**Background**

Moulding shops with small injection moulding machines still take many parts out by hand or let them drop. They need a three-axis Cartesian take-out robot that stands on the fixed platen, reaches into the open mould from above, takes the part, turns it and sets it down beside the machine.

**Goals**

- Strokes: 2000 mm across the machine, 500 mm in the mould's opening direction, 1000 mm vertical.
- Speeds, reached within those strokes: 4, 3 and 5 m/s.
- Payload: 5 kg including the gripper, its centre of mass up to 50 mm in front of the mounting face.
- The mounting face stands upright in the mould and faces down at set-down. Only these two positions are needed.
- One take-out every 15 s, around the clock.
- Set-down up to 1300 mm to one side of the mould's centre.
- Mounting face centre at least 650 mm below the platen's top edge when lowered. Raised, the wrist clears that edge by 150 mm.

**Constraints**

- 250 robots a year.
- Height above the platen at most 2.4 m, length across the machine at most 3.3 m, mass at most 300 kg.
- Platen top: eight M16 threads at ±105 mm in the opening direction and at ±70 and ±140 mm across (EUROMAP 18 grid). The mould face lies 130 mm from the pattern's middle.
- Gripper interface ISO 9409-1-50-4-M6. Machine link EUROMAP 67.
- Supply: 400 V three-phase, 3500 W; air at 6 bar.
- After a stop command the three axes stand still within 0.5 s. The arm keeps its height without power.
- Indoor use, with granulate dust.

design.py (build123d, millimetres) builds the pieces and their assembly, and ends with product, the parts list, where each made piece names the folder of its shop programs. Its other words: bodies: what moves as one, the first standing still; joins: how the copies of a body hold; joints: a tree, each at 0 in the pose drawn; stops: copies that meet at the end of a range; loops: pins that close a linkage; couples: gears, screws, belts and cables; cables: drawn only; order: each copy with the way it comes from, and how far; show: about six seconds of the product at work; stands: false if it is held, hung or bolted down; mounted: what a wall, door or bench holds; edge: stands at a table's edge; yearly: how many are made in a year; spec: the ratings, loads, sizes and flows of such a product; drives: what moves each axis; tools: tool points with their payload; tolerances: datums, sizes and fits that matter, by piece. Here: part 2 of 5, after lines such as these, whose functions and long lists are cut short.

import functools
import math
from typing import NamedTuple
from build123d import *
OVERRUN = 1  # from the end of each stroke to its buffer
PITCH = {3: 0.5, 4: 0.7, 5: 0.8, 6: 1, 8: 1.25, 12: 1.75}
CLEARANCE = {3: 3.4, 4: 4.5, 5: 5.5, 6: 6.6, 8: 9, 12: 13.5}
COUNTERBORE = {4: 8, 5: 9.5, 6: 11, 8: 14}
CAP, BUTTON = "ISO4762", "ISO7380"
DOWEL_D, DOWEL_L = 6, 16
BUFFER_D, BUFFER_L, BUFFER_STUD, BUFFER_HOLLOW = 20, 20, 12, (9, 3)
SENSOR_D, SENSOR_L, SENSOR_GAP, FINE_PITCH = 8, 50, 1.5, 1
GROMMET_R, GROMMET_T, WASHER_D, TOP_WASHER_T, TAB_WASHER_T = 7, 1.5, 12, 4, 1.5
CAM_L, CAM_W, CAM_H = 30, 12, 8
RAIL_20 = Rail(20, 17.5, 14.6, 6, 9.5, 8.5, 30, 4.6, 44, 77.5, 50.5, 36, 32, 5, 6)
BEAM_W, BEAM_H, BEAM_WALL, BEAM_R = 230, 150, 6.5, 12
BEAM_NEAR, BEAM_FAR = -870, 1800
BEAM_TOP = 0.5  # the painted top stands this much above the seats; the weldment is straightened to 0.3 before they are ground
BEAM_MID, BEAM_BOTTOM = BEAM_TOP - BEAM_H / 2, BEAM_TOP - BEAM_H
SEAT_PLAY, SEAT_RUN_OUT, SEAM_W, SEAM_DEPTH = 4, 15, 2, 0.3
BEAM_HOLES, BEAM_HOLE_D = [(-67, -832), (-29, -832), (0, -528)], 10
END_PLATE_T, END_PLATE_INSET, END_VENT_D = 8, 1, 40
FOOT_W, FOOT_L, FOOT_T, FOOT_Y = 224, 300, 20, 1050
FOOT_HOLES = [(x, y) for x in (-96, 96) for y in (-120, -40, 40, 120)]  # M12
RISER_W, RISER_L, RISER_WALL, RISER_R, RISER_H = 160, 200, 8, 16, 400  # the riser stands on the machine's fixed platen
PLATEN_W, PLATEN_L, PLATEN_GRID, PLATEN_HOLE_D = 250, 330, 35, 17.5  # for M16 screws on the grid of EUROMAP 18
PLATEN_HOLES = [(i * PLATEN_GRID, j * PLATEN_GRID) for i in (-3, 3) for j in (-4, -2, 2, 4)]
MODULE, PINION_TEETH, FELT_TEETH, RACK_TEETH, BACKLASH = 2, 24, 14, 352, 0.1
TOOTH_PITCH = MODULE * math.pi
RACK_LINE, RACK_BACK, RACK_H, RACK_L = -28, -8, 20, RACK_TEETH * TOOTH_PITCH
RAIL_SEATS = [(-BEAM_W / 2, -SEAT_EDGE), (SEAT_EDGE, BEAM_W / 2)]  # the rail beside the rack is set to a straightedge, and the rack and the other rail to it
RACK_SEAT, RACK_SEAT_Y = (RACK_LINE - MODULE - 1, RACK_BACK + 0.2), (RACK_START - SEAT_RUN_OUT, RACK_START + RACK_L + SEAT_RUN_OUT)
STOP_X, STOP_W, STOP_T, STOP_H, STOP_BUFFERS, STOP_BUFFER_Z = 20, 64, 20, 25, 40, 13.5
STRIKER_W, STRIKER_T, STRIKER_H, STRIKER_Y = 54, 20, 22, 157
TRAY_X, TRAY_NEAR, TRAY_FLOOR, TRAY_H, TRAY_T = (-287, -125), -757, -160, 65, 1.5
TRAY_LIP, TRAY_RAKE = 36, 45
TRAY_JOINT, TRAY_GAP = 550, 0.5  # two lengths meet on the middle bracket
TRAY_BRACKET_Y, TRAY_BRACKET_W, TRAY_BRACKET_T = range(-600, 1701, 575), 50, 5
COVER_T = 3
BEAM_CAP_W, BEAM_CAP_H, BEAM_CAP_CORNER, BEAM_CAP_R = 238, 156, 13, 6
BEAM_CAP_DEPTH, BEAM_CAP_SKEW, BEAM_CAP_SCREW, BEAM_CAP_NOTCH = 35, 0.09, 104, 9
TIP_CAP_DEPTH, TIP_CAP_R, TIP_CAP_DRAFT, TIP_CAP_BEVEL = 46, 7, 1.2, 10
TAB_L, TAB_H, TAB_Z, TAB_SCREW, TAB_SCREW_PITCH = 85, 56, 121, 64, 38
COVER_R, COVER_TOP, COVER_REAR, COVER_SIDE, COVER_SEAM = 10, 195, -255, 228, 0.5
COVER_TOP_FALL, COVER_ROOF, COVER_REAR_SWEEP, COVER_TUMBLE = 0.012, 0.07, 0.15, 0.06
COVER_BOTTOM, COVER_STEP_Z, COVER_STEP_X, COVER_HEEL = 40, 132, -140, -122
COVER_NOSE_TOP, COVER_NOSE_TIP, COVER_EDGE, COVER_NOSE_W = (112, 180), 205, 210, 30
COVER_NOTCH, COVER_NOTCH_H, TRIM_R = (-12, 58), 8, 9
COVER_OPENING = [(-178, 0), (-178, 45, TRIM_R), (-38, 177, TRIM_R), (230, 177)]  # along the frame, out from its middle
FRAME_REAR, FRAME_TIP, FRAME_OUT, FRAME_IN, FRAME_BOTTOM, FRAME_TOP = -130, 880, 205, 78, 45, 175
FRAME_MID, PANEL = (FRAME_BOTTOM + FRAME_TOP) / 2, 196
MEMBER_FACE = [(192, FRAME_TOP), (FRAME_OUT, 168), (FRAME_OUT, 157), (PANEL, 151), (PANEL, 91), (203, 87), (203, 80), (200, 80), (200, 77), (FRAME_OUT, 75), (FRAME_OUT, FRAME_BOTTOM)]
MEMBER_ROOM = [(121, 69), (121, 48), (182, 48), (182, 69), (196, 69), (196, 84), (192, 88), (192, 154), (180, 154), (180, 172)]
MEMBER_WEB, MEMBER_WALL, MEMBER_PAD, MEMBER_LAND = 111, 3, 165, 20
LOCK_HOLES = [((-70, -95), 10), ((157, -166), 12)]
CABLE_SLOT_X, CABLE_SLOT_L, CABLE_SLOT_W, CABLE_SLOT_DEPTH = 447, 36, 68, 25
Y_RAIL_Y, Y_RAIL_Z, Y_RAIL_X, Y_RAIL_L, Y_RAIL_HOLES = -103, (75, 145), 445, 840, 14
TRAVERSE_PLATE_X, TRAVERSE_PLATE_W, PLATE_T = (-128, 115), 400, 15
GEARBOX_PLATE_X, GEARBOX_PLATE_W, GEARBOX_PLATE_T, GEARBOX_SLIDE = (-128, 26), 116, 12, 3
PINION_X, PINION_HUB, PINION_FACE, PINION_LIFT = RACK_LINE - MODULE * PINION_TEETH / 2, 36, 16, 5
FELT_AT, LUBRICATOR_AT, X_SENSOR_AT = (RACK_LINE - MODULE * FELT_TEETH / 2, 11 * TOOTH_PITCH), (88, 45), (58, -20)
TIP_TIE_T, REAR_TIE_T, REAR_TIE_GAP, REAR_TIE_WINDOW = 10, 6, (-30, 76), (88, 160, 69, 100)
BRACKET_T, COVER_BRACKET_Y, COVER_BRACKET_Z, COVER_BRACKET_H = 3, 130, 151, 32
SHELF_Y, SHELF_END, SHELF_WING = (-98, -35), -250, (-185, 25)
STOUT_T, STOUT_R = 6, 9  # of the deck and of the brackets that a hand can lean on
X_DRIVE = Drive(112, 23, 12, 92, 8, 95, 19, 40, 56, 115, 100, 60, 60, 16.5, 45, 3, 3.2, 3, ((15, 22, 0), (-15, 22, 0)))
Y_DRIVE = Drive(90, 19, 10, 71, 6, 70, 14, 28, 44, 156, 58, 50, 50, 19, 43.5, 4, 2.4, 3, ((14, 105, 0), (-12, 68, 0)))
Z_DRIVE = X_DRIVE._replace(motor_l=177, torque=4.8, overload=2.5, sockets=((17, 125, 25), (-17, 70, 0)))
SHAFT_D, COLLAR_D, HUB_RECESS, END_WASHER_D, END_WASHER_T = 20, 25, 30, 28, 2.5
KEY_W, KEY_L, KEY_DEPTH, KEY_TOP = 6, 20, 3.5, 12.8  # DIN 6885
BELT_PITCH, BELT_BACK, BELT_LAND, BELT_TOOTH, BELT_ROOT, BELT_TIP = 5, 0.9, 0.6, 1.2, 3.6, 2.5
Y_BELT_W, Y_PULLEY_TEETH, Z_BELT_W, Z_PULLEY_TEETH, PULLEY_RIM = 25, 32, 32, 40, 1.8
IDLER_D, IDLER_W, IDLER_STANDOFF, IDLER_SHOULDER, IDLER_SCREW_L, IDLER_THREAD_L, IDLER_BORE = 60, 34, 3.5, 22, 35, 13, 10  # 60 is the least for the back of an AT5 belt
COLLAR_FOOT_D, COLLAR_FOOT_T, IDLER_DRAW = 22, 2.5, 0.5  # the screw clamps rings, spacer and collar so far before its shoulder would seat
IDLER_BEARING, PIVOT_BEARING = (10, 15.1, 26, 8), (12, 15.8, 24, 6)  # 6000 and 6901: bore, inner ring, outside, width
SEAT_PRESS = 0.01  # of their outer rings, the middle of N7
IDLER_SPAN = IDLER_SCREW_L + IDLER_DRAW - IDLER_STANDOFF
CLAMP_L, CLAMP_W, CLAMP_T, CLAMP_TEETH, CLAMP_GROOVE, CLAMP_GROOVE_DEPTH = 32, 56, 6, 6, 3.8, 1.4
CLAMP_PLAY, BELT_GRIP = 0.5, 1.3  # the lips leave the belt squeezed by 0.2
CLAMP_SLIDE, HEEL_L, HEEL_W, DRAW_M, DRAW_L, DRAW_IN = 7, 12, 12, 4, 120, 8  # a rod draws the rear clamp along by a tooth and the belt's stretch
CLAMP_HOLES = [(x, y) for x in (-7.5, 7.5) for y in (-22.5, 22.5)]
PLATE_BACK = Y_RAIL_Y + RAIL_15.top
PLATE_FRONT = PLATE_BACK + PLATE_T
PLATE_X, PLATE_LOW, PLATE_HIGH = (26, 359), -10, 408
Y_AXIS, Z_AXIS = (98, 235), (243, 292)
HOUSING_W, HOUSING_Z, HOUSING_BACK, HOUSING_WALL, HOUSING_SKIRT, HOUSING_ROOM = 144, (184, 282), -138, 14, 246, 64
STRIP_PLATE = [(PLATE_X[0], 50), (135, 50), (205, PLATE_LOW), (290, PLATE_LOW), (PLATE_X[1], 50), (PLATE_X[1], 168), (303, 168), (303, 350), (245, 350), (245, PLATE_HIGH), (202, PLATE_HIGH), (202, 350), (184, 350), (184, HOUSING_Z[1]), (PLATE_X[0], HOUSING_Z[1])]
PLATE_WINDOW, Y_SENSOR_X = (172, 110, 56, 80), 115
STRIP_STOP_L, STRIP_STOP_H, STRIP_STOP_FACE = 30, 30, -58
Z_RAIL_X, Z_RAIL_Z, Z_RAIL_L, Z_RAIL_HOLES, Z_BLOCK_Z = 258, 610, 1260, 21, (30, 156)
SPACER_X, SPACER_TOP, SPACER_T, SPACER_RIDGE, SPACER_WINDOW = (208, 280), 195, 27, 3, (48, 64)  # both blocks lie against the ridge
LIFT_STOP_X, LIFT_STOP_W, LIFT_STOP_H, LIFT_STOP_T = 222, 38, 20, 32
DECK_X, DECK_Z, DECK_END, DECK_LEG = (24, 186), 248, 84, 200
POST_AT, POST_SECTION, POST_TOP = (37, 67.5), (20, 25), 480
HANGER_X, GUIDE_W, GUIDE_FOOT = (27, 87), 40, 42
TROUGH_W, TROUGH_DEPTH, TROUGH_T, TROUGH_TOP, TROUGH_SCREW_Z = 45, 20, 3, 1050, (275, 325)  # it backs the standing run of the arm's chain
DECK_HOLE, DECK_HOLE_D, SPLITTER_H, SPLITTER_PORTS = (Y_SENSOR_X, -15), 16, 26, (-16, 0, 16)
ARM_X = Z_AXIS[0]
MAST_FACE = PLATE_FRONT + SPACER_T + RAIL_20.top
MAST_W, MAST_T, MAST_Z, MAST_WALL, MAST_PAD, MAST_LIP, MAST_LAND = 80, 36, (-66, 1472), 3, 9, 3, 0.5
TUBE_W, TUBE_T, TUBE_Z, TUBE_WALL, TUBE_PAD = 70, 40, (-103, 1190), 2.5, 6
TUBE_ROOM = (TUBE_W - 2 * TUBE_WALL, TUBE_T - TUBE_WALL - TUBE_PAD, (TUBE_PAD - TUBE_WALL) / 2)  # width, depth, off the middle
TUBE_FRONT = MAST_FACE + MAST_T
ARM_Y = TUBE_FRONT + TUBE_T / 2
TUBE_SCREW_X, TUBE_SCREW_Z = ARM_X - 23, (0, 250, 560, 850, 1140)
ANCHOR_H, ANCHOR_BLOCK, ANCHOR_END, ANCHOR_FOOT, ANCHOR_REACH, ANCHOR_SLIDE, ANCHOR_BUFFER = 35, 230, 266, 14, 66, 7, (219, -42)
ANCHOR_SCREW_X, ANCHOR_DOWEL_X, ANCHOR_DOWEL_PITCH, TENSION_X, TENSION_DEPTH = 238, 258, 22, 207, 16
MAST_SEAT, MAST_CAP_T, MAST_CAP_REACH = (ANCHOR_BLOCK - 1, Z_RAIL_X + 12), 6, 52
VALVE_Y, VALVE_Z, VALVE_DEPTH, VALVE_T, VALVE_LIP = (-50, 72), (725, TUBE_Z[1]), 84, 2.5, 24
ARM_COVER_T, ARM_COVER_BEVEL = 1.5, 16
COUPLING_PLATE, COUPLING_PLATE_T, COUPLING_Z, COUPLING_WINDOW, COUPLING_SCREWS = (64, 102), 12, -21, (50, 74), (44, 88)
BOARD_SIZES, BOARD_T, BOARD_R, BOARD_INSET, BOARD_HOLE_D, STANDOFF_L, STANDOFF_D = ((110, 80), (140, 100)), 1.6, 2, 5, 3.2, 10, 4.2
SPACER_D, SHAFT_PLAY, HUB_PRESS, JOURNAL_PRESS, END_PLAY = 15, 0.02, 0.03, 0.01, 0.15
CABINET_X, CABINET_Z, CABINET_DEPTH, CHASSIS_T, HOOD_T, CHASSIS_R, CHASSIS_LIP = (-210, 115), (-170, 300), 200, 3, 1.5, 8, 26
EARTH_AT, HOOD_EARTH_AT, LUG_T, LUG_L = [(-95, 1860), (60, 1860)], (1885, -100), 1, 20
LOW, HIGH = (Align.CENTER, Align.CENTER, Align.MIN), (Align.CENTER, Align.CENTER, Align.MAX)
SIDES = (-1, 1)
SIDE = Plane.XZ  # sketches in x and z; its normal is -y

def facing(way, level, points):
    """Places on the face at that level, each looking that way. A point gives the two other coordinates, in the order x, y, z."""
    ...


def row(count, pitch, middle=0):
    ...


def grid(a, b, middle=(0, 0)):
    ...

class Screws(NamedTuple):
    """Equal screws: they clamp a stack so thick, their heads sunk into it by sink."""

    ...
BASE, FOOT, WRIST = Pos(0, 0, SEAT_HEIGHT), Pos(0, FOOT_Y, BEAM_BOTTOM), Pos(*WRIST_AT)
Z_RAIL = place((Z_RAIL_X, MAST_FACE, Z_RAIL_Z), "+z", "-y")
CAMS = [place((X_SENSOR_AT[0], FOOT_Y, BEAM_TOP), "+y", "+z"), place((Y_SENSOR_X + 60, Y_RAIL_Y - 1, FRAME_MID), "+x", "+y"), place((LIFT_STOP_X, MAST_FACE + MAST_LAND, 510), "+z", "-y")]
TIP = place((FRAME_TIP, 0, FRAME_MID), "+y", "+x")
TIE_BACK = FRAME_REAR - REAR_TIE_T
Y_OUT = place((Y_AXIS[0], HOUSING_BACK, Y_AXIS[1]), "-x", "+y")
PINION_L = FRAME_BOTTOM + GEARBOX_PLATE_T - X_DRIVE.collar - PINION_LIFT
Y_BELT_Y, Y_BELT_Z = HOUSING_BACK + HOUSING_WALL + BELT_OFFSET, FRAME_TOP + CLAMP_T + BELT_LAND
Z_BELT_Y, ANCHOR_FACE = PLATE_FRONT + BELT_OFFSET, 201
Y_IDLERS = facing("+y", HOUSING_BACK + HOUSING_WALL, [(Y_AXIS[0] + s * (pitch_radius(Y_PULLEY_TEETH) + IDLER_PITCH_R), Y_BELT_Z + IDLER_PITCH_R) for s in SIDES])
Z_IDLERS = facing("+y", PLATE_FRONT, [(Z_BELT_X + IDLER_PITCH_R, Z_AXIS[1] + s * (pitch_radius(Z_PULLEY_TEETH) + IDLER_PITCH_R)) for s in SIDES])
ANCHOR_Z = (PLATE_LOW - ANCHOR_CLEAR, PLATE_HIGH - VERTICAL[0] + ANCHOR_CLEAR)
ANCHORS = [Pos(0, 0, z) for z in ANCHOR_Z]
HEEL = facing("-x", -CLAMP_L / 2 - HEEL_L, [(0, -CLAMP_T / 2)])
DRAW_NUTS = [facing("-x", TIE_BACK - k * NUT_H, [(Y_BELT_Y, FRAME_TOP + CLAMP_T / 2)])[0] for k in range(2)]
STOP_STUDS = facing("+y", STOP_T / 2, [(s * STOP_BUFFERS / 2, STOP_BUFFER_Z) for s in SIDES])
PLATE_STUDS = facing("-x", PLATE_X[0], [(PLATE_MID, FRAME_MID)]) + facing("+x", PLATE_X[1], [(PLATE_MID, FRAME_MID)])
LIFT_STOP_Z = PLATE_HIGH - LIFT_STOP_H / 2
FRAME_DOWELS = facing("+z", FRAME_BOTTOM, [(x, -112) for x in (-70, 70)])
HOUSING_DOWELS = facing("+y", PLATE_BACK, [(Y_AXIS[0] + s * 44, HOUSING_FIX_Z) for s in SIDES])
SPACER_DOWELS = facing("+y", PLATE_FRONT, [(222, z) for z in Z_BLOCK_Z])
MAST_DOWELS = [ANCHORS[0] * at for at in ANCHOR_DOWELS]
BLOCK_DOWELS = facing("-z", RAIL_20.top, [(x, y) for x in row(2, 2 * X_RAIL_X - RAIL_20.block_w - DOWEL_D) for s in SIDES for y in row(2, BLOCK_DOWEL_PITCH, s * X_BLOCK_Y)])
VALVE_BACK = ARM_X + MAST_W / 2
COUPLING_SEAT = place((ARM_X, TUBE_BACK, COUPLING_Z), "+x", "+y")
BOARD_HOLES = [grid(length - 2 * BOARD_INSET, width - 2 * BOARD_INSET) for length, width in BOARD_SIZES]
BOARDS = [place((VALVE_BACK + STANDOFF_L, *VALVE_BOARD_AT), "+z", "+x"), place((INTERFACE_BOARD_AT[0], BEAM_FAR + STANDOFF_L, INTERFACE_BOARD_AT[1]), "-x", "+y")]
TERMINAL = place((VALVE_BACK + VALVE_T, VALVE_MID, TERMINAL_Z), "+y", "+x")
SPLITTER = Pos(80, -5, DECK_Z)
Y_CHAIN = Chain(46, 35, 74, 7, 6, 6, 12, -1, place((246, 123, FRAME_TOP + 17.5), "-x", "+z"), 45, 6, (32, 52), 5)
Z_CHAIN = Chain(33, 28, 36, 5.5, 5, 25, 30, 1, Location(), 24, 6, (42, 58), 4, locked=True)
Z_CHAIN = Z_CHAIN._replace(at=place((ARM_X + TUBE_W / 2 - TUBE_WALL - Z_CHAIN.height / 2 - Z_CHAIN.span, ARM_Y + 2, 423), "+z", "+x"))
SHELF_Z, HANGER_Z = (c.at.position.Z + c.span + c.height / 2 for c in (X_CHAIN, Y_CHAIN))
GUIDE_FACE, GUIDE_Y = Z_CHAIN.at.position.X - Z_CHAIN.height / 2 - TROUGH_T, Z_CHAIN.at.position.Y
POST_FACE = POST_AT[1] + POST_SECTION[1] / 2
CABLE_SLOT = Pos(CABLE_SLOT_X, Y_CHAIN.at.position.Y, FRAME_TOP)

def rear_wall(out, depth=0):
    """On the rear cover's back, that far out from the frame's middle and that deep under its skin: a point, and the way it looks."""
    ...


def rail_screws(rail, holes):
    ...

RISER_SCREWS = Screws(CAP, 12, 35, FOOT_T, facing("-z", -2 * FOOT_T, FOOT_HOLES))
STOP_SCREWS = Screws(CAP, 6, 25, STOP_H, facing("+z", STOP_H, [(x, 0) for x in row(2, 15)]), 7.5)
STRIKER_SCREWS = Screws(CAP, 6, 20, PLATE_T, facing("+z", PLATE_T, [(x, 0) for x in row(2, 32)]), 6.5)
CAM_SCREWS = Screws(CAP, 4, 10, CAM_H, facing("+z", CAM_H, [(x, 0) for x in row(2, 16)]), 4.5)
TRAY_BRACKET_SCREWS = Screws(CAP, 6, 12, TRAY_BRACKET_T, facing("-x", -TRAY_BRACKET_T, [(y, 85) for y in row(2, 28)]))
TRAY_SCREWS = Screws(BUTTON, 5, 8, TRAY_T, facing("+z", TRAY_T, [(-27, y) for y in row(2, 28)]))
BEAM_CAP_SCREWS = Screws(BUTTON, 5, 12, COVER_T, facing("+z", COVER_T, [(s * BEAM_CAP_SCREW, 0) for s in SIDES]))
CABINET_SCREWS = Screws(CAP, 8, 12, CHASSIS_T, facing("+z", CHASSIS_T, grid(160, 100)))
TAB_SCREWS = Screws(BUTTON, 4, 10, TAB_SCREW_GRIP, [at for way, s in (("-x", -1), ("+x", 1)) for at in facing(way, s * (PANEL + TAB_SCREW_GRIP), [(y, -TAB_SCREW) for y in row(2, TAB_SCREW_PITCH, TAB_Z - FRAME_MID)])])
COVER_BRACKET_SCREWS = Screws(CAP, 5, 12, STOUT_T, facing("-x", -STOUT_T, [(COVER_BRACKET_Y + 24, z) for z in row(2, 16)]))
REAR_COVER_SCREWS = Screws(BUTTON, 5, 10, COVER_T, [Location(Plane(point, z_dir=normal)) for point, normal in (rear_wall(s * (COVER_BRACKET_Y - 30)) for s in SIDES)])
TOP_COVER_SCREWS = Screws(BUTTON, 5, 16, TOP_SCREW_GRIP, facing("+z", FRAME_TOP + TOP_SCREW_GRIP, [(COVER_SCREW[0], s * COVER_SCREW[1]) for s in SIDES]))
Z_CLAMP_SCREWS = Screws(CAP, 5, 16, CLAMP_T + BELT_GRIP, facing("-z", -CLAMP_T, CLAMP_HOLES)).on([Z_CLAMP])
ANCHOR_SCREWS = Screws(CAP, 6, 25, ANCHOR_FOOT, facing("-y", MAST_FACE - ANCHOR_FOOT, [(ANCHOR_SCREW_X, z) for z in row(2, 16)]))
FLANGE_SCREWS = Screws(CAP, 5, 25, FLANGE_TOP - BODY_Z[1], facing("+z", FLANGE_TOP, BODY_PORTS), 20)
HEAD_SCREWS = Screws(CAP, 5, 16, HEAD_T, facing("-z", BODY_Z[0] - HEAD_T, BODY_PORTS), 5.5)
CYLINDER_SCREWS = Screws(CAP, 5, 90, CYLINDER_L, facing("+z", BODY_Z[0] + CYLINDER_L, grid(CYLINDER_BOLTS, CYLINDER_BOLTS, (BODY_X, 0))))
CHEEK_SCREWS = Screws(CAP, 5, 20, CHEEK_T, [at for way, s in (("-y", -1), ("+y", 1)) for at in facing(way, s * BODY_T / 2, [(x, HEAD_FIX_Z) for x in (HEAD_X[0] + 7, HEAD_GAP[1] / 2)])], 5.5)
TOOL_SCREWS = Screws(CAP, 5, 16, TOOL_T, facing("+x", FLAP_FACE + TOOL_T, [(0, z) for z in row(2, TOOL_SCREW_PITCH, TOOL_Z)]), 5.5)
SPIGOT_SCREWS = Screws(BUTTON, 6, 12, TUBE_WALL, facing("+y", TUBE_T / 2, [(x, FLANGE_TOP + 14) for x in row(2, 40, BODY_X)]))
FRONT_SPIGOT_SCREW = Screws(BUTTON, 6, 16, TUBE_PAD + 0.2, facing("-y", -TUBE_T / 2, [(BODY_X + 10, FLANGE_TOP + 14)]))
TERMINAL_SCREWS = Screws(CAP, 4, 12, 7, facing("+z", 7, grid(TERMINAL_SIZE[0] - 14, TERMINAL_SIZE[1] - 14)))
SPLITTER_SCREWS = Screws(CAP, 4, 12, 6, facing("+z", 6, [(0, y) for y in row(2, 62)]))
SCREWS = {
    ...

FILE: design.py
    "Splitter screw": SPLITTER_SCREWS.on([SPLITTER]),
    "Vertical rail screw": rail_screws(RAIL_20, Z_RAIL_HOLES).on([Z_RAIL]),
    "Vertical cam screw": CAM_SCREWS.on(CAMS[2:]),
    "Tube screw": Screws(CAP, 5, 10, MAST_WALL, facing("-y", TUBE_FRONT - MAST_WALL, [(TUBE_SCREW_X, z) for z in TUBE_SCREW_Z])),
    "Tube chain screw": Screws(BUTTON, 4, 8, TUBE_WALL, Z_CHAIN.feet(True, TUBE_WALL)),
    "Anchor screw": ANCHOR_SCREWS.on(ANCHORS),
    "Vertical clamp screw": Z_CLAMP_SCREWS.on(ANCHORS),
    "Mast cap screw": Screws(CAP, 5, 16, MAST_CAP_T, facing("+z", MAST_Z[1] + MAST_CAP_T, [(x, TUBE_FRONT - 5.5) for x in row(2, MAST_W - 11, ARM_X)])),
    "Tension screw": Screws(CAP, 6, 25, MAST_Z[1] + MAST_CAP_T - ANCHOR_Z[1] - ANCHOR_H / 2, facing("+z", MAST_Z[1] + MAST_CAP_T, [(TENSION_X, Z_BELT_Y)])),
    "Valve plate screw": Screws(BUTTON, 4, 8, VALVE_T, facing("+x", VALVE_BACK + VALVE_T, [(MAST_FACE + 14, z) for z in (750, 810, 1005, 1168)])),
    "Terminal screw": TERMINAL_SCREWS.on([TERMINAL]),
    "Valve board screw": Screws(BUTTON, 3, 6, BOARD_T, facing("+z", BOARD_T, BOARD_HOLES[0])).on(BOARDS[:1]),
    "Arm cover screw": Screws(BUTTON, 4, 6, ARM_COVER_T, [at for way, s, y in zip(("-y", "+y"), SIDES, VALVE_Y) for at in facing(way, y + s * ARM_COVER_T, [(VALVE_BACK + 16, z) for z in (790, 1010)])]),
    "Spigot screw": SPIGOT_SCREWS.on([WRIST]),
    "Front spigot screw": FRONT_SPIGOT_SCREW.on([WRIST]),
    "Coupling plate screw": Screws(CAP, 4, 20, COUPLING_PLATE_T, facing("+z", COUPLING_PLATE_T, grid(*COUPLING_SCREWS))).on([COUPLING_SEAT]),
    "Flange screw": FLANGE_SCREWS.on([WRIST]),
    "Head screw": HEAD_SCREWS.on([WRIST]),
    "Cylinder screw": CYLINDER_SCREWS.on([WRIST]),
    "Cheek screw": CHEEK_SCREWS.on([WRIST]),
    "Tool plate screw": TOOL_SCREWS.on([WRIST]),
}


def behind(sheet, *names):
    """Where these screws come out of a sheet so thick, looking on along them."""
    return [f * Pos(0, 0, -SCREWS[name].thick - sheet) * Rot(180, 0, 0) for name in names for f in SCREWS[name].faces]


VALVE_NUTS = behind(VALVE_T, "Terminal screw", "Arm cover screw")
CHASSIS_NUTS = behind(CHASSIS_T, "Module screw", "Hat rail screw", "Regulator screw", "Fan screw", "Socket screw", "Earth screw", "Hood screw")
TUBE_NUTS = behind(TUBE_WALL, "Coupling plate screw")
CLINCH_NUTS = {"Valve plate-1": VALVE_NUTS, "Cabinet chassis-1": CHASSIS_NUTS, "Arm tube-1": TUBE_NUTS}
EARTH_LUGS = [f * Pos(0, 0, -LUG_T) for f in SCREWS["Earth screw"].faces] + behind(-LUG_T, "Hood earth screw")


# ---------------------------------------------------------------- features
def block(xs, ys, zs, mode=Mode.ADD):
    with Locations((min(xs), min(ys), min(zs))):
        Box(*(abs(b - a) for a, b in (xs, ys, zs)), align=Align.MIN, mode=mode)


def rod(d, z0, z1, mode=Mode.ADD):
    with Locations((0, 0, z0)):
        Cylinder(d / 2, z1 - z0, align=LOW, mode=mode)


def pad(length, width, radius, z0, z1, mode=Mode.ADD):
    with BuildSketch() as shape:
        RectangleRounded(length, width, radius)
    slab(shape.sketch, Plane.XY, z0, z1, mode)


def hexagon(flats, z0, z1, mode=Mode.ADD):
    with BuildSketch() as shape:
        RegularPolygon(flats / 2, 6, major_radius=False)
    slab(shape.sketch, Plane.XY, z0, z1, mode)


def bore(places, d, depth, start=0):
    with Locations(*[at * Pos(0, 0, -start) for at in places]):
        Cylinder(d / 2, depth, align=HIGH, mode=Mode.SUBTRACT)


def thread(places, m, depth, blind=True, pitch=None):
    """Tapped holes; a blind one is drilled two pitches deeper."""
    bore(places, m, depth)
    if blind:
        pitch = pitch or PITCH[m]
        bore(places, m - pitch, depth + 2 * pitch)


def clear(*groups):
    """The clearance holes and counterbores of these screws."""
    for s in (SCREWS[g] if isinstance(g, str) else g for g in groups):
        bore(s.faces, CLEARANCE[s.m], s.thick + 1, -1)
        if s.sink:
            bore(s.faces, COUNTERBORE[s.m], s.sink)


def tap(*groups, through=0):
    """The threads of these screws: blind, or through a wall so thick."""
    for s in (SCREWS[g] if isinstance(g, str) else g for g in groups):
        depth = through + 0.5 if through else math.ceil(s.length + s.sink - s.thick + 1.5 * PITCH[s.m])
        thread([f * Pos(0, 0, -s.thick) for f in s.faces], s.m, depth, not through)


def dowel_holes(places):
    bore(places, DOWEL_D, DOWEL_L + 4, -DOWEL_L / 2 - 2)


def outline(points, radius=0):
    """A polygon with round corners; a point's third number is its own radius."""
    with BuildSketch() as shape:
        Polygon(*(p[:2] for p in points), align=None)
        if radius:
            fillet(shape.vertices(), radius)
        for x, y, r in (p for p in points if len(p) > 2):
            fillet(shape.vertices().sort_by_distance((x, y, 0))[0], r)
    face = shape.sketch.face()
    return face if face.normal_at().Z > 0 else -face


def slab(shape, plane, start, end, mode=Mode.ADD):
    """Extrudes a flat shape on that plane, between two levels along its normal."""
    extrude(plane.offset(start) * shape, amount=end - start, dir=plane.z_dir, mode=mode)


def folded(points, t, radius=None):
    """The section of a sheet that lies to the left of this line, its corners bent."""
    points, radius = [Vector(p) for p in points], radius or t
    ways = [(b - a).normalized() for a, b in zip(points, points[1:])]
    pairs = list(zip(ways[:1] + ways, ways + ways[-1:]))
    other = [p + Vector(-(a + b).Y, (a + b).X) * (t / (1 + a.dot(b))) for p, (a, b) in zip(points, pairs)]
    with BuildSketch() as section:
        Polygon(*points, *other[::-1], align=None)
        for p, q, (a, b) in list(zip(points, other, pairs))[1:-1]:
            inner, outer = (q, p) if a.cross(b).Z > 0 else (p, q)
            for corner, r in ((inner, radius), (outer, radius + t)):
                fillet(section.vertices().sort_by_distance(corner)[0], r)
    return section.sketch


def faceted(planes, radius, inset):
    """The body behind these planes (point, outward normal) with rounded edges, so far under their skin."""
    with BuildPart() as core:
        Box(1600, 1600, 1600)
        for point, normal in planes:
            split(bisect_by=Plane(point, z_dir=normal).offset(-radius), keep=Keep.BOTTOM)
        offset(amount=radius - inset, kind=Kind.ARC)
    return core.part


def sleeve(outside, inside, length):
    with BuildPart() as part:
        rod(outside, 0, length)
        rod(inside, 0, length, Mode.SUBTRACT)
    return part.part


def gear_section(teeth, backlash):
    """Involute teeth of 20 degrees, the first on +x."""
    r, angle = MODULE * teeth / 2, math.radians(20)
    base, root, tip = r * math.cos(angle), r - 1.25 * MODULE, r + MODULE
    involute = lambda a: math.tan(a) - a
    half = lambda q: (TOOTH_PITCH / 2 - backlash) / (2 * r) + involute(angle) - involute(math.acos(min(1, base / q)))
    at = lambda q, a: (q * math.cos(a), q * math.sin(a))
    with BuildSketch() as section:
        with BuildLine():
            for k in range(teeth):
                a, step = 2 * math.pi * k / teeth, 2 * math.pi / teeth
                foot = half(base) + 0.2 * MODULE / root
                for s in SIDES:
                    ThreePointArc(at(root, a + s * foot), at(root + 0.15 * MODULE, a + s * (half(base) + 0.06 * MODULE / root)), at(base, a + s * half(base)))
                    ThreePointArc(*(at(q, a + s * half(q)) for q in (base, (base + tip) / 2, tip)))
                ThreePointArc(*(at(tip, a + s * half(tip)) for s in (-1, 0, 1)))
                ThreePointArc(at(root, a + foot), at(root, a + step / 2), at(root, a + step - foot))
        make_face()
    return section.sketch


def keyed_bore(drive, length):
    """A hub's bore from z = 0, its keyway toward +x, and the recess for the end washer."""
    rod(SHAFT_D, 0, length, Mode.SUBTRACT)
    rod(HUB_RECESS, drive.end - drive.collar + 0.2, length, Mode.SUBTRACT)
    block((0, KEY_TOP), (-KEY_W / 2, KEY_W / 2), (0, length), Mode.SUBTRACT)


# ---------------------------------------------------------------- beam
def make_beam():
    with BuildPart() as beam:
        with BuildSketch(SIDE.offset(END_PLATE_T - BEAM_FAR)):
            with Locations((0, BEAM_MID)):
                RectangleRounded(BEAM_W, BEAM_H, BEAM_R)
                RectangleRounded(BEAM_W - 2 * BEAM_WALL, BEAM_H - 2 * BEAM_WALL, BEAM_R - BEAM_WALL, mode=Mode.SUBTRACT)
        extrude(amount=BEAM_FAR - BEAM_NEAR - 2 * END_PLATE_T)
        for xs in RAIL_SEATS:
            block(xs, (BEAM_NEAR, BEAM_FAR), (0, BEAM_TOP), Mode.SUBTRACT)
        block(RACK_SEAT, RACK_SEAT_Y, (0, BEAM_TOP), Mode.SUBTRACT)
        block((RACK_BACK - SEAM_W, RACK_BACK), (BEAM_NEAR, RACK_SEAT_Y[0]), (BEAM_TOP - SEAM_DEPTH, BEAM_TOP), Mode.SUBTRACT)  # the section's weld seam
        tap("Traverse rail screw", "Rack screw", "Stop screw", "Traverse cam screw", "Tray bracket screw", through=BEAM_WALL)
        bore(facing("+z", BEAM_TOP, BEAM_HOLES), BEAM_HOLE_D, BEAM_WALL)
    return beam.part


def make_end_plate():
    with BuildPart() as plate:
        with BuildSketch():
            RectangleRounded(BEAM_W - 2 * END_PLATE_INSET, BEAM_H - 2 * END_PLATE_INSET, BEAM_R - END_PLATE_INSET)
            Circle(END_VENT_D / 2, mode=Mode.SUBTRACT)
        extrude(amount=-END_PLATE_T)
        tap(BEAM_CAP_SCREWS, CABINET_SCREWS, through=END_PLATE_T)
    return plate.part


def riser_plate(width, length):
    pad(width, length, 10, -FOOT_T, 0)
    pad(RISER_W - 4 * RISER_WALL, RISER_L - 4 * RISER_WALL, RISER_R, -FOOT_T, 0, Mode.SUBTRACT)


def make_foot_plate():
    with BuildPart() as plate:
        riser_plate(FOOT_W, FOOT_L)
        tap(RISER_SCREWS, through=FOOT_T)
    return plate.part


def make_riser_flange():
    with BuildPart() as flange:
        riser_plate(FOOT_W, FOOT_L)
        bore(facing("+z", 0, FOOT_HOLES), CLEARANCE[RISER_SCREWS.m], FOOT_T)
    return flange.part


def make_platen_flange():
    with BuildPart() as flange:
        riser_plate(PLATEN_W, PLATEN_L)
        bore(facing("+z", 0, PLATEN_HOLES), PLATEN_HOLE_D, FOOT_T)
    return flange.part


def make_riser():
    with BuildPart() as riser:
        pad(RISER_W, RISER_L, RISER_R, -RISER_H, 0)
        pad(RISER_W - 2 * RISER_WALL, RISER_L - 2 * RISER_WALL, RISER_R - RISER_WALL, -RISER_H, 0, Mode.SUBTRACT)
    return riser.part


def make_stop_block():
    half = STOP_W / 2
    with BuildPart() as stop:
        slab(outline([(-half, 0), (half, 0), (half, STOP_H - 6), (half - 6, STOP_H), (6 - half, STOP_H), (-half, STOP_H - 6)]), SIDE, -STOP_T / 2, STOP_T / 2)
        clear(STOP_SCREWS)
        thread(STOP_STUDS, 6, STOP_T, blind=False)
    return stop.part


def make_reference_cam():
    with BuildPart() as cam:
        with BuildSketch():
            RectangleRounded(CAM_L, CAM_W, 2)
        extrude(amount=CAM_H)
        clear(CAM_SCREWS)
    return cam.part


def make_tray_bracket():
    with BuildPart() as bracket:
        slab(folded([(TRAY_X[0] + BEAM_W / 2 + 8, -TRAY_BRACKET_T), (0, -TRAY_BRACKET_T), (0, 100)], TRAY_BRACKET_T), SIDE, -TRAY_BRACKET_W / 2, TRAY_BRACKET_W / 2)
        clear(TRAY_BRACKET_SCREWS)
        tap(TRAY_SCREWS, through=TRAY_BRACKET_T)
    return bracket.part


def tray_channel(start, end):
    (left, right), under, top = TRAY_X, TRAY_FLOOR - TRAY_T, TRAY_FLOOR + TRAY_H
    slab(folded([(left, top), (left, under), (right, under), (right, top)], TRAY_T), SIDE, -end, -start)
    clear("Tray screw", "Tray chain screw")


def make_near_tray():
    (left, right), under, top = TRAY_X, TRAY_FLOOR - TRAY_T, TRAY_FLOOR + TRAY_H
    floor_end, bend = TRAY_NEAR + TRAY_RAKE, 2 * TRAY_T
    with BuildPart() as tray:
        tray_channel(TRAY_NEAR, TRAY_JOINT - TRAY_GAP)
        slab(outline([(TRAY_NEAR, top - 8), (TRAY_NEAR, under), (floor_end, under), (floor_end, under + bend + 6)]), Plane.YZ, left, right, Mode.SUBTRACT)
        slab(folded([(floor_end - TRAY_LIP - 6, under + TRAY_LIP), (floor_end - 6, under), (floor_end + 10, under)], TRAY_T), Plane.YZ, left + bend + TRAY_T, right - bend - TRAY_T)
    return tray.part


def make_far_tray():
    with BuildPart() as tray:
        tray_channel(TRAY_JOINT + TRAY_GAP, BEAM_FAR - 2)
    return tray.part


# ---------------------------------------------------------------- covers
@functools.cache
def beam_cap_form(inset):
    """The beam cap's skin, or the tool under it; z points out of the beam's end."""
    w, h, c = BEAM_CAP_W / 2, BEAM_CAP_H / 2, BEAM_CAP_CORNER
    planes = [((0, 0, -30), (0, 0, -1)), ((0, 0, BEAM_CAP_DEPTH), (BEAM_CAP_SKEW, 0, 1)), ((0, h, 14), (0, 1, 0.7)), ((0, -h, 7), (0, -1, 1)), ((w, 0, 14), (0.35, 0, 1))]
    planes += [((s * w, 0, 0), (s, 0, 0.05)) for s in SIDES] + [((0, s * h, 0), (0, s, 0.05)) for s in SIDES]
    planes += [((i * (w - c), j * h, 0), (i, j, 0.08)) for i in SIDES for j in SIDES]
    r = BEAM_CAP_NOTCH + inset
    with BuildPart() as form:
        add(faceted(planes, BEAM_CAP_R, inset))
        with BuildSketch(Plane.XY.offset(COVER_T - inset)):
            with Locations(*[(s * (BEAM_CAP_SCREW + 15), 0) for s in SIDES]):
                SlotCenterToCenter(30, 2 * r)
        extrude(amount=BEAM_CAP_DEPTH + 15, taper=-4, mode=Mode.SUBTRACT)
        fillet(form.edges(Select.NEW), BEAM_CAP_R - 1 - inset)
    return form.part


def make_beam_cap():
    with BuildPart() as cap:
        add(beam_cap_form(0))
        add(beam_cap_form(COVER_T), mode=Mode.SUBTRACT)
        split(bisect_by=Plane.XY)
        clear(BEAM_CAP_SCREWS)
    return cap.part


@functools.cache
def tip_cap_form(inset):
    """The tip cap's skin, or the tool under it; z points out of the frame's tip, y up."""
    w, h, draft = PANEL + COVER_T + 0.05, FRAME_TOP - FRAME_MID + 1, math.tan(math.radians(TIP_CAP_DRAFT))
    planes = [((0, 0, -TAB_L - 25), (0, 0, -1)), ((0, 0, TIP_CAP_DEPTH), (0, 0, 1))]
    for s in SIDES:
        planes += [((s * w, 0, 0), (s, 0, draft)), ((0, s * h, 0), (0, s, 2 * draft))]
        planes += [((s * w, 0, TIP_CAP_DEPTH - TIP_CAP_BEVEL / 2), (0.2 * s, 0, 1)), ((0, s * h, TIP_CAP_DEPTH - TIP_CAP_BEVEL), (0, 0.7 * s, 1))]
    return faceted(planes, TIP_CAP_R, inset)


def make_tip_cap():
    with BuildPart() as cap:
        add(tip_cap_form(0))
        add(tip_cap_form(COVER_T), mode=Mode.SUBTRACT)
        split(bisect_by=Plane.XY.offset(-TAB_L))
        for edge, s in zip(row(2, TAB_H, TAB_Z - FRAME_MID), SIDES):
            block((-2 * PANEL, 2 * PANEL), (edge, s * FRAME_MID), (-TAB_L, 0), Mode.SUBTRACT)
        clear(TAB_SCREWS)
    return cap.part


COVER_RAKE = (COVER_NOSE_TIP - COVER_NOSE_TOP[0]) / (COVER_NOSE_TOP[1] - COVER_BOTTOM)
COVER_PROFILE = [  # seen from the side: what the trimming leaves
    (COVER_REAR - 20, COVER_STEP_Z), (COVER_STEP_X, COVER_STEP_Z, TRIM_R), (COVER_HEEL, COVER_BOTTOM),
    (COVER_NOTCH[0], COVER_BOTTOM), (COVER_NOTCH[0] + COVER_NOTCH_H, COVER_BOTTOM + COVER_NOTCH_H, TRIM_R), (COVER_NOTCH[1] - COVER_NOTCH_H, COVER_BOTTOM + COVER_NOTCH_H, TRIM_R), (COVER_NOTCH[1], COVER_BOTTOM),
    (COVER_NOSE_TIP, COVER_BOTTOM), (COVER_NOSE_TOP[0] - 30 * COVER_RAKE, COVER_NOSE_TOP[1] + 30), (COVER_REAR - 20, COVER_NOSE_TOP[1] + 30),
]  # fmt: skip


@functools.cache
def rear_cover_form(side, inset):
    """The skin of the rear cover's half on that side, or the tool under it."""
    flank = lambda x, z: Vector(x, COVER_SIDE - COVER_TUMBLE * (170 - z), z)
    through = lambda a, b, c: (a, (n := (b - a).cross(c - a)) * math.copysign(1, n.Y))
    planes = [
        ((0, -30, 0), (0, -1, 0)),
        ((0, 0, COVER_TOP), (COVER_TOP_FALL, COVER_ROOF, 1)),
        ((COVER_REAR, 0, 0), (-1, COVER_REAR_SWEEP, 0)),
        (flank(0, 170), (0, 1, -COVER_TUMBLE)),
        through(flank(COVER_STEP_X, COVER_STEP_Z - 8), flank(COVER_NOSE_TIP - 20, COVER_BOTTOM + 8), Vector(COVER_HEEL, COVER_EDGE, COVER_BOTTOM)),
        through(Vector(COVER_NOSE_TOP[0], COVER_EDGE, COVER_NOSE_TOP[1]), Vector(COVER_NOSE_TIP, COVER_EDGE, COVER_BOTTOM), flank(COVER_NOSE_TOP[0] - COVER_NOSE_W, COVER_NOSE_TOP[1])),
        ((0, COVER_EDGE, COVER_BOTTOM - 18), (0, 0.06, -1)),
        ((COVER_NOSE_TIP + 18, COVER_EDGE, 0), (1, 0.06, 0)),
    ]
    flip = lambda v: Vector(Vector(v).X, side * Vector(v).Y, Vector(v).Z)
    return faceted([(flip(point), flip(normal)) for point, normal in planes], COVER_R, inset)


def cover_plan(side):
    """Seen from above: what the trimming leaves."""
    (x, _), *edge = COVER_OPENING
    return [(x, side * y, *r) for x, y, *r in [(COVER_REAR - 20, COVER_SEAM), (x, COVER_SEAM), *edge, (edge[-1][0], COVER_SIDE + 20), (COVER_REAR - 20, COVER_SIDE + 20)]]


def make_rear_cover(side):
    with BuildPart() as cover:
        add(rear_cover_form(side, 0))
        add(rear_cover_form(side, COVER_T), mode=Mode.SUBTRACT)
        slab(outline(COVER_PROFILE), SIDE, -2 * COVER_SIDE, 2 * COVER_SIDE, Mode.INTERSECT)
        slab(outline(cover_plan(side)), Plane.XY, 0, 2 * COVER_TOP, Mode.INTERSECT)
        clear(REAR_COVER_SCREWS, TOP_COVER_SCREWS)
    return cover.part


def make_near_cover():
    return make_rear_cover(-1)


def make_far_cover():
    return make_rear_cover(1)


def make_cover_bracket():
    start = Vector(TIE_BACK, 0, COVER_BRACKET_Z)
    wall = lambda out: tuple(rear_wall(out, COVER_T)[0] - start)[:2]
    knee = wall(COVER_BRACKET_Y)
    with BuildPart() as bracket:
        slab(folded([(-STOUT_T, COVER_BRACKET_Y + 36), (-STOUT_T, knee[1]), knee, wall(COVER_BRACKET_Y - 42)], STOUT_T, STOUT_R), Plane.XY, -COVER_BRACKET_H / 2, COVER_BRACKET_H / 2)
        clear(COVER_BRACKET_SCREWS)
        tap(REAR_COVER_SCREWS.on([Pos(-start)]), through=STOUT_T)
    return bracket.part


# ---------------------------------------------------------------- strip frame
def make_traverse_plate():
    with BuildPart() as plate:
        slab(outline([(TRAVERSE_PLATE_X[i], j * TRAVERSE_PLATE_W / 2) for i, j in ((0, -1), (1, -1), (1, 1), (0, 1))], 8), Plane.XY, RAIL_20.top, FRAME_BOTTOM)
        bore(facing("+z", FRAME_BOTTOM, [(PINION_X, 0)]), X_DRIVE.out_pilot + 2, PLATE_T)
        clear("Traverse block screw", "Striker screw", "Member screw")
        tap("Gearbox plate screw", through=PLATE_T)
        thread(facing("+z", FRAME_BOTTOM, [FELT_AT, LUBRICATOR_AT, X_SENSOR_AT]), 8, PLATE_T, blind=False)
        bore(FRAME_DOWELS + BLOCK_DOWELS, DOWEL_D, PLATE_T)
    return plate.part


def make_striker():
    with BuildPart() as striker:
        with BuildSketch():
            RectangleRounded(STRIKER_W, STRIKER_T, 2)
        extrude(amount=-STRIKER_H)
        tap(STRIKER_SCREWS, through=STRIKER_H)
    return striker.part


def make_gearbox_plate():
    screws = SCREWS["Gearbox plate screw"]
    with BuildPart() as plate:
        with BuildSketch(Plane.XY.offset(FRAME_BOTTOM)):
            with Locations((sum(GEARBOX_PLATE_X) / 2, 0)):
                RectangleRounded(GEARBOX_PLATE_X[1] - GEARBOX_PLATE_X[0], GEARBOX_PLATE_W, 6)
            with Locations((PINION_X, 0)):
                Circle(X_DRIVE.out_pilot / 2, mode=Mode.SUBTRACT)
            with Locations(*[(at.position.X, at.position.Y) for at in screws.faces]):  # the slots set the pinion's backlash
                SlotCenterToCenter(GEARBOX_SLIDE, CLEARANCE[screws.m], mode=Mode.SUBTRACT)
        extrude(amount=GEARBOX_PLATE_T)
        clear("Traverse reducer screw")
    return plate.part


def make_pinion():
    with BuildPart() as pinion:
        rod(PINION_HUB, 0, PINION_L - PINION_FACE)
        slab(gear_section(PINION_TEETH, BACKLASH), Plane.XY, PINION_L - PINION_FACE, PINION_L)
        keyed_bore(X_DRIVE, PINION_L)
    return pinion.part


def member_section(side, stock=0):
    """The extrusion of the rail member (-1), with stock on its rail lands, or of the cable member (1)."""
    if side < 0:
        seat, face = -Y_RAIL_Y - stock, 1 - Y_RAIL_Y
        lands = [p for z in Y_RAIL_Z for p in ((face, z - MEMBER_LAND / 2 - 2), (seat, z - MEMBER_LAND / 2), (seat, z + MEMBER_LAND / 2), (face, z + MEMBER_LAND / 2 + 2))]
        inner = [(face, FRAME_BOTTOM), *lands, (face, MEMBER_PAD), (FRAME_IN, MEMBER_PAD)]
        room = [(134, FRAME_TOP - MEMBER_WALL), (134, MEMBER_PAD), (121, MEMBER_PAD), (121, 154), (MEMBER_WEB, 154), (MEMBER_WEB, 69)]
    else:
        wall, top, bottom = FRAME_IN + MEMBER_WALL, FRAME_TOP - MEMBER_WALL, FRAME_BOTTOM + MEMBER_WALL
        inner = [(FRAME_IN, FRAME_BOTTOM)]
        room = [(130, top), (130, MEMBER_PAD), (118, MEMBER_PAD), (118, 154), (103, 154), (103, top), (wall, top), (wall, bottom), (103, bottom), (103, 69)]
    with BuildSketch() as section:
        add(outline([(side * y, z) for y, z in [*MEMBER_FACE, *inner, (FRAME_IN, FRAME_TOP - 2), (FRAME_IN + 2, FRAME_TOP)]], 0.8))
        add(outline([(side * y, z) for y, z in MEMBER_ROOM + room], 1.5), mode=Mode.SUBTRACT)
    return section.sketch

def member_holes():
    tap("Member screw", "Tip tie screw", "Rear tie screw", "Top cover screw")
    tap("Tab screw", through=4)


def make_rail_member():
    with BuildPart() as member:
        slab(member_section(-1), Plane.YZ, FRAME_REAR, FRAME_TIP)
        member_holes()
        tap("Strip rail screw", "Strip stop screw", "Strip cam screw", through=MEMBER_WEB + Y_RAIL_Y)
        tap("Strip clamp screw", "Blanking screw", through=FRAME_TOP - MEMBER_PAD)
        dowel_holes(FRAME_DOWELS)
        for at, d in LOCK_HOLES:  # for the shipping lock
            bore(facing("+z", FRAME_TOP, [at]), d, FRAME_TOP - MEMBER_PAD)
    return member.part


def make_cable_member():
    with BuildPart() as member:
        slab(member_section(1), Plane.YZ, FRAME_REAR, FRAME_TIP)
        member_holes()
        tap("Member chain screw", through=FRAME_TOP - MEMBER_PAD)
        with BuildSketch(Plane(CABLE_SLOT)):
            RectangleRounded(CABLE_SLOT_L, CABLE_SLOT_W, GROMMET_R)
        extrude(amount=-CABLE_SLOT_DEPTH, mode=Mode.SUBTRACT)
    return member.part


def make_tip_tie():
    with BuildPart() as tie:
        with BuildSketch(Plane(TIP)):
            RectangleRounded(2 * PANEL - 1, FRAME_TOP - FRAME_BOTTOM - 6, 6)
        extrude(amount=TIP_TIE_T)
        clear("Tip tie screw")
    return tie.part


def make_rear_tie():
    (a, b), (y0, y1, z0, z1), out, low, high = REAR_TIE_GAP, REAR_TIE_WINDOW, FRAME_OUT - 5, FRAME_BOTTOM + 2, FRAME_TOP - 2
    with BuildPart() as tie:
        slab(outline([(-out, low), (out, low), (out, high), (b, high), (b, z0), (a, z0), (a, high), (-out, high)], 6), Plane.YZ, TIE_BACK, FRAME_REAR)
        slab(outline([(Y_BELT_Y - 14, high - 1), (Y_BELT_Y + 14, high - 1), (Y_BELT_Y + 6, high + 11, 3), (Y_BELT_Y - 6, high + 11, 3)]), Plane.YZ, TIE_BACK, FRAME_REAR)  # ear for the draw rod
        bore(DRAW_NUTS[:1], CLEARANCE[DRAW_M], REAR_TIE_T)
        slab(outline([(y0, z0), (y1, z0), (y1, z1), (y0, z1)], 5), Plane.YZ, TIE_BACK, FRAME_REAR, Mode.SUBTRACT)
        clear("Rear tie screw")
        tap("Shelf screw", "Cover bracket screw", through=REAR_TIE_T)
    return tie.part


def make_chain_shelf():
    with BuildPart() as shelf:
        slab(folded([(SHELF_END, SHELF_Z), (TIE_BACK, SHELF_Z), (TIE_BACK, 164)], BRACKET_T), SIDE, -SHELF_Y[1], -SHELF_Y[0])
        slab(outline([(SHELF_END, SHELF_Y[0]), (SHELF_WING[0] + 30, SHELF_Y[0]), (SHELF_WING[0] + 30, SHELF_Y[1]), (*SHELF_WING, 6), (SHELF_END, SHELF_WING[1], 6)]), Plane.XY, SHELF_Z, SHELF_Z + BRACKET_T)
        clear("Shelf screw", "Shelf chain screw")
    return shelf.part


def make_strip_stop():
    face = PLATE_X[0] - BUFFER_L - OVERRUN
    with BuildPart() as stop:
        with BuildSketch(SIDE.offset(-STRIP_STOP_FACE)):
            with Locations((face - STRIP_STOP_L / 2, FRAME_MID)):
                RectangleRounded(STRIP_STOP_L, STRIP_STOP_H, 2)
        extrude(amount=SCREWS["Strip stop screw"].thick)
        clear("Strip stop screw")
    return stop.part


def make_belt_pad():
    with BuildPart() as pad:
        with BuildSketch():
            RectangleRounded(CLAMP_L, CLAMP_W, 2)
            with Locations(*CLAMP_HOLES):
                Circle(CLEARANCE[5] / 2, mode=Mode.SUBTRACT)
        extrude(amount=-CLAMP_T)
    return pad.part


def belt_seat(width, slide=0):
    """The channel, the gaps for the AT5 teeth and the screws' holes of a clamp."""
    block((-CLAMP_L, CLAMP_L), [s * (width / 2 + CLAMP_PLAY) for s in SIDES], (0, BELT_GRIP), Mode.SUBTRACT)
    with BuildSketch() as gaps:
        with GridLocations(BELT_PITCH, 0, CLAMP_TEETH, 1):
            SlotCenterToCenter(width, CLAMP_GROOVE, rotation=90)
    slab(gaps.sketch, Plane.XY, -CLAMP_GROOVE_DEPTH, BELT_GRIP, Mode.SUBTRACT)
    with BuildSketch() as holes:
        with Locations(*CLAMP_HOLES):
            SlotCenterToCenter(slide, CLEARANCE[5]) if slide else Circle(CLEARANCE[5] / 2)
    slab(holes.sketch, Plane.XY, -CLAMP_T, BELT_GRIP, Mode.SUBTRACT)


def make_belt_clamp(width):
    with BuildPart() as clamp:
        pad(CLAMP_L, CLAMP_W, 2, -CLAMP_T, BELT_GRIP)
        belt_seat(width)
    return clamp.part


def make_tension_clamp():
    a, b, heel = CLAMP_L / 2, CLAMP_W / 2, HEEL_W / 2
    half = [(a, b, 2), (-a, b, 2), (-a, heel, 6), (-a - HEEL_L, heel, 2)]
    with BuildPart() as clamp:
        slab(outline(half + [(x, -y, r) for x, y, r in half[::-1]]), Plane.XY, -CLAMP_T, BELT_GRIP)
        belt_seat(Y_BELT_W, CLAMP_SLIDE)
        thread(HEEL, DRAW_M, DRAW_IN + 1)
    return clamp.part


def make_strip_clamp():
    return make_belt_clamp(Y_BELT_W)


def make_vertical_clamp():
    return make_belt_clamp(Z_BELT_W)


# ---------------------------------------------------------------- carriage
def make_strip_plate():
    x, z, w, h = PLATE_WINDOW
    with BuildPart() as plate:
        with BuildSketch(SIDE.offset(-PLATE_FRONT)):
            add(outline(STRIP_PLATE, 8))
            with Locations((x, z)):
                RectangleRounded(w, h, 12, mode=Mode.SUBTRACT)
            with Locations(Z_AXIS):
                Circle(Z_DRIVE.out_pilot / 2, mode=Mode.SUBTRACT)
        extrude(amount=PLATE_T)
        clear("Strip block screw", "Vertical block screw", "Housing screw", "Vertical reducer screw")
        tap("Lift stop screw", "Deck screw", through=PLATE_T)
        thread(Z_IDLERS + facing("+y", PLATE_FRONT, [(Y_SENSOR_X, FRAME_MID)]), 8, PLATE_T, blind=False)
        thread(PLATE_STUDS, 6, BUFFER_STUD + 2)
        bore(facing("+y", PLATE_FRONT, [(LIFT_STOP_X, LIFT_STOP_Z)]), SENSOR_D + 1, PLATE_T)
        bore(HOUSING_DOWELS + SPACER_DOWELS, DOWEL_D, 2 * PLATE_T, -PLATE_T)
    return plate.part


def make_drive_housing():
    (x, z), (low, high), half, room = Y_AXIS, HOUSING_Z, HOUSING_W / 2, HOUSING_ROOM / 2
    with BuildPart() as housing:
        slab(outline([(x - half, low), (x + half, low), (x + half, high), (x - half, high)], 4), SIDE, -PLATE_BACK, -HOUSING_BACK)
        with BuildSketch(SIDE.offset(-PLATE_BACK)):
            with Locations((x, HOUSING_SKIRT)):
                Rectangle(HOUSING_W, high - low, align=(Align.CENTER, Align.MAX))
            with Locations((x, z - room / 2)):
                SlotCenterToCenter(room, 2 * room, rotation=90)
        extrude(amount=PLATE_BACK - HOUSING_BACK - HOUSING_WALL, mode=Mode.SUBTRACT)
        bore([Y_OUT], Y_DRIVE.out_pilot, HOUSING_WALL, -HOUSING_WALL)
        clear("Strip reducer screw")
        bore(SCREWS["Strip reducer screw"].faces, COUNTERBORE[6], PLATE_BACK - HOUSING_BACK, HOUSING_BACK - PLATE_BACK)  # for the driver
        thread(Y_IDLERS, 8, HOUSING_WALL, blind=False)
        tap("Housing screw")
        dowel_holes(HOUSING_DOWELS)
    return housing.part


def make_guide_spacer():
    face = PLATE_FRONT + SPACER_T
    with BuildPart() as spacer:
        with BuildSketch(SIDE.offset(-PLATE_FRONT)):
            add(outline([(SPACER_X[0], PLATE_LOW), (SPACER_X[1], PLATE_LOW), (SPACER_X[1], SPACER_TOP), (SPACER_X[0], SPACER_TOP)], 4))
            with Locations((sum(SPACER_X) / 2, sum(Z_BLOCK_Z) / 2)):
                RectangleRounded(*SPACER_WINDOW, 12, mode=Mode.SUBTRACT)
        extrude(amount=-SPACER_T - SPACER_RIDGE)
        block((Z_RAIL_X - RAIL_20.block_w / 2, SPACER_X[1]), (face, face + SPACER_RIDGE), (PLATE_LOW, SPACER_TOP), Mode.SUBTRACT)
        clear("Vertical block screw")
        bore(SPACER_DOWELS, DOWEL_D, SPACER_T + SPACER_RIDGE, -SPACER_T - SPACER_RIDGE)
    return spacer.part


def make_lift_stop():
    with BuildPart() as stop:
        with BuildSketch(SIDE.offset(-PLATE_FRONT)):
            with Locations((LIFT_STOP_X, LIFT_STOP_Z)):
                RectangleRounded(LIFT_STOP_W, LIFT_STOP_H, 2)
        extrude(amount=-LIFT_STOP_T)
        clear("Lift stop screw")
        thread(facing("+y", PLATE_FRONT + LIFT_STOP_T, [(LIFT_STOP_X, LIFT_STOP_Z)]), SENSOR_D, LIFT_STOP_T, blind=False)
    return stop.part


def make_idler():
    seat, land = (IDLER_BEARING[2] - SEAT_PRESS) / 2, IDLER_SPAN / 2 - IDLER_BEARING[3]
    half = [(IDLER_SHOULDER / 2, land), (seat, land), (seat, IDLER_W / 2 - 0.5), (seat + 0.5, IDLER_W / 2), (IDLER_D / 2 - 0.5, IDLER_W / 2), (IDLER_D / 2, IDLER_W / 2 - 0.5)]
    with BuildPart() as idler:
        revolve(SIDE * outline(half + [(r, -z) for r, z in half[::-1]]), Axis.Z)
    return idler.part


def make_idler_spacer():
    return sleeve(SPACER_D, IDLER_BORE + 0.2, IDLER_SPAN - 2 * IDLER_BEARING[3])


def make_idler_collar():
    with BuildPart() as collar:
        rod(COLLAR_FOOT_D, 0, COLLAR_FOOT_T)
        add(sleeve(SPACER_D, IDLER_BORE + 0.2, IDLER_STANDOFF))
        rod(IDLER_BORE + 0.2, 0, COLLAR_FOOT_T, Mode.SUBTRACT)
    return collar.part


def make_deck():
    with BuildPart() as deck:
        slab(folded([(DECK_END, DECK_Z), (PLATE_FRONT, DECK_Z), (PLATE_FRONT, DECK_LEG)], STOUT_T, STOUT_R), Plane.YZ, *DECK_X)
        clear("Deck screw", "Post screw")
        tap("Guide screw", "Splitter screw", through=STOUT_T)
        with BuildSketch(Plane.XY.offset(DECK_Z)):
            with Locations(DECK_HOLE):
                RectangleRounded(DECK_HOLE_D, DECK_HOLE_D, GROMMET_R)
        extrude(amount=-STOUT_T, mode=Mode.SUBTRACT)
    return deck.part


def make_chain_post():
    with BuildPart() as post:
        with Locations((*POST_AT, DECK_Z)):
            Box(*POST_SECTION, POST_TOP - DECK_Z, align=LOW)
        tap("Post screw", "Hanger screw")
    return post.part


def make_chain_hanger():
    with BuildPart() as hanger:
        slab(folded([(POST_FACE, HANGER_Z + 48), (POST_FACE, HANGER_Z), (Y_CHAIN.at.position.Y + Y_CHAIN.width / 2, HANGER_Z)], BRACKET_T), Plane.YZ, *HANGER_X)
        clear("Hanger screw", "Hanger chain screw")
    return hanger.part


def make_chain_guide():
    with BuildPart() as guide:
        slab(folded([(GUIDE_FACE - GUIDE_FOOT, DECK_Z), (GUIDE_FACE, DECK_Z), (GUIDE_FACE, Z_CHAIN.at.position.Z - Z_CHAIN.height / 2)], STOUT_T, STOUT_R), SIDE, -GUIDE_Y - GUIDE_W / 2, -GUIDE_Y + GUIDE_W / 2)
        clear("Guide screw", "Guide chain screw")
        tap("Trough screw", through=STOUT_T)
    return guide.part


def trough_section():
    with BuildSketch() as section:
        with Locations((GUIDE_FACE, GUIDE_Y)):
            Rectangle(TROUGH_DEPTH, TROUGH_W, align=(Align.MIN, Align.CENTER))
        with Locations((GUIDE_FACE + TROUGH_T, GUIDE_Y)):
            Rectangle(TROUGH_DEPTH, TROUGH_W - 2 * TROUGH_T, align=(Align.MIN, Align.CENTER), mode=Mode.SUBTRACT)
    return section.sketch


def make_chain_trough():
    with BuildPart() as trough:
        slab(trough_section(), Plane.XY, DECK_Z, TROUGH_TOP)
        clear("Trough screw", "Guide chain screw")
    return trough.part


# ---------------------------------------------------------------- arm
def mast_section(stock=0):
    """The mast's extrusion, with stock on the land for rail and anchors. Two lips locate the tube."""
    left, right, front, land, (a, b) = ARM_X - MAST_W / 2, ARM_X + MAST_W / 2, MAST_FACE + MAST_LAND, MAST_FACE - stock, MAST_SEAT
    gap, lip, back, w, boss = TUBE_W / 2 + 0.2, TUBE_FRONT + MAST_LIP, TUBE_FRONT - MAST_WALL, MAST_WALL, 11
    with BuildSketch() as section:
        Polygon((left, front), (a - 1, front), (a, land), (b, land), (b + 1, front), (right, front), (right, lip), (ARM_X + gap, lip), (ARM_X + gap, TUBE_FRONT), (ARM_X - gap, TUBE_FRONT), (ARM_X - gap, lip), (left, lip), align=None)
        fillet([v for v in section.vertices() if v.X in (left, right)], 1.5)
        room = [(left + w, front + w + 1), (a + 2, front + w + 1), (a + 2, MAST_FACE + MAST_PAD), (b - 4, MAST_FACE + MAST_PAD), (b - 4, front + w), (right - w - 1, front + w)]
        room += [(right - w - 1, TUBE_FRONT - boss), (right - boss, TUBE_FRONT - boss), (right - boss, back), (left + boss, back), (left + boss, TUBE_FRONT - boss), (left + w, TUBE_FRONT - boss)]
        add(outline(room, 1), mode=Mode.SUBTRACT)
    return section.sketch


def make_mast():
    with BuildPart() as mast:
        slab(mast_section(), Plane.XY, *MAST_Z)
        tap("Vertical rail screw", "Anchor screw", through=MAST_PAD)
        tap("Vertical cam screw", "Valve plate screw", through=MAST_WALL + 1)
        tap("Mast cap screw")
        dowel_holes(MAST_DOWELS)
        clear("Tube screw")
        bore(facing("-y", MAST_FACE, [(TUBE_SCREW_X, z) for z in TUBE_SCREW_Z]), COUNTERBORE[5], MAST_WALL + 2)  # for the driver
    return mast.part


def tube_section():
    with BuildSketch() as section:
        with Locations((ARM_X, ARM_Y)):
            RectangleRounded(TUBE_W, TUBE_T, 3)
        with Locations((ARM_X, ARM_Y + TUBE_ROOM[2])):
            RectangleRounded(*TUBE_ROOM[:2], 1, mode=Mode.SUBTRACT)
    return section.sketch
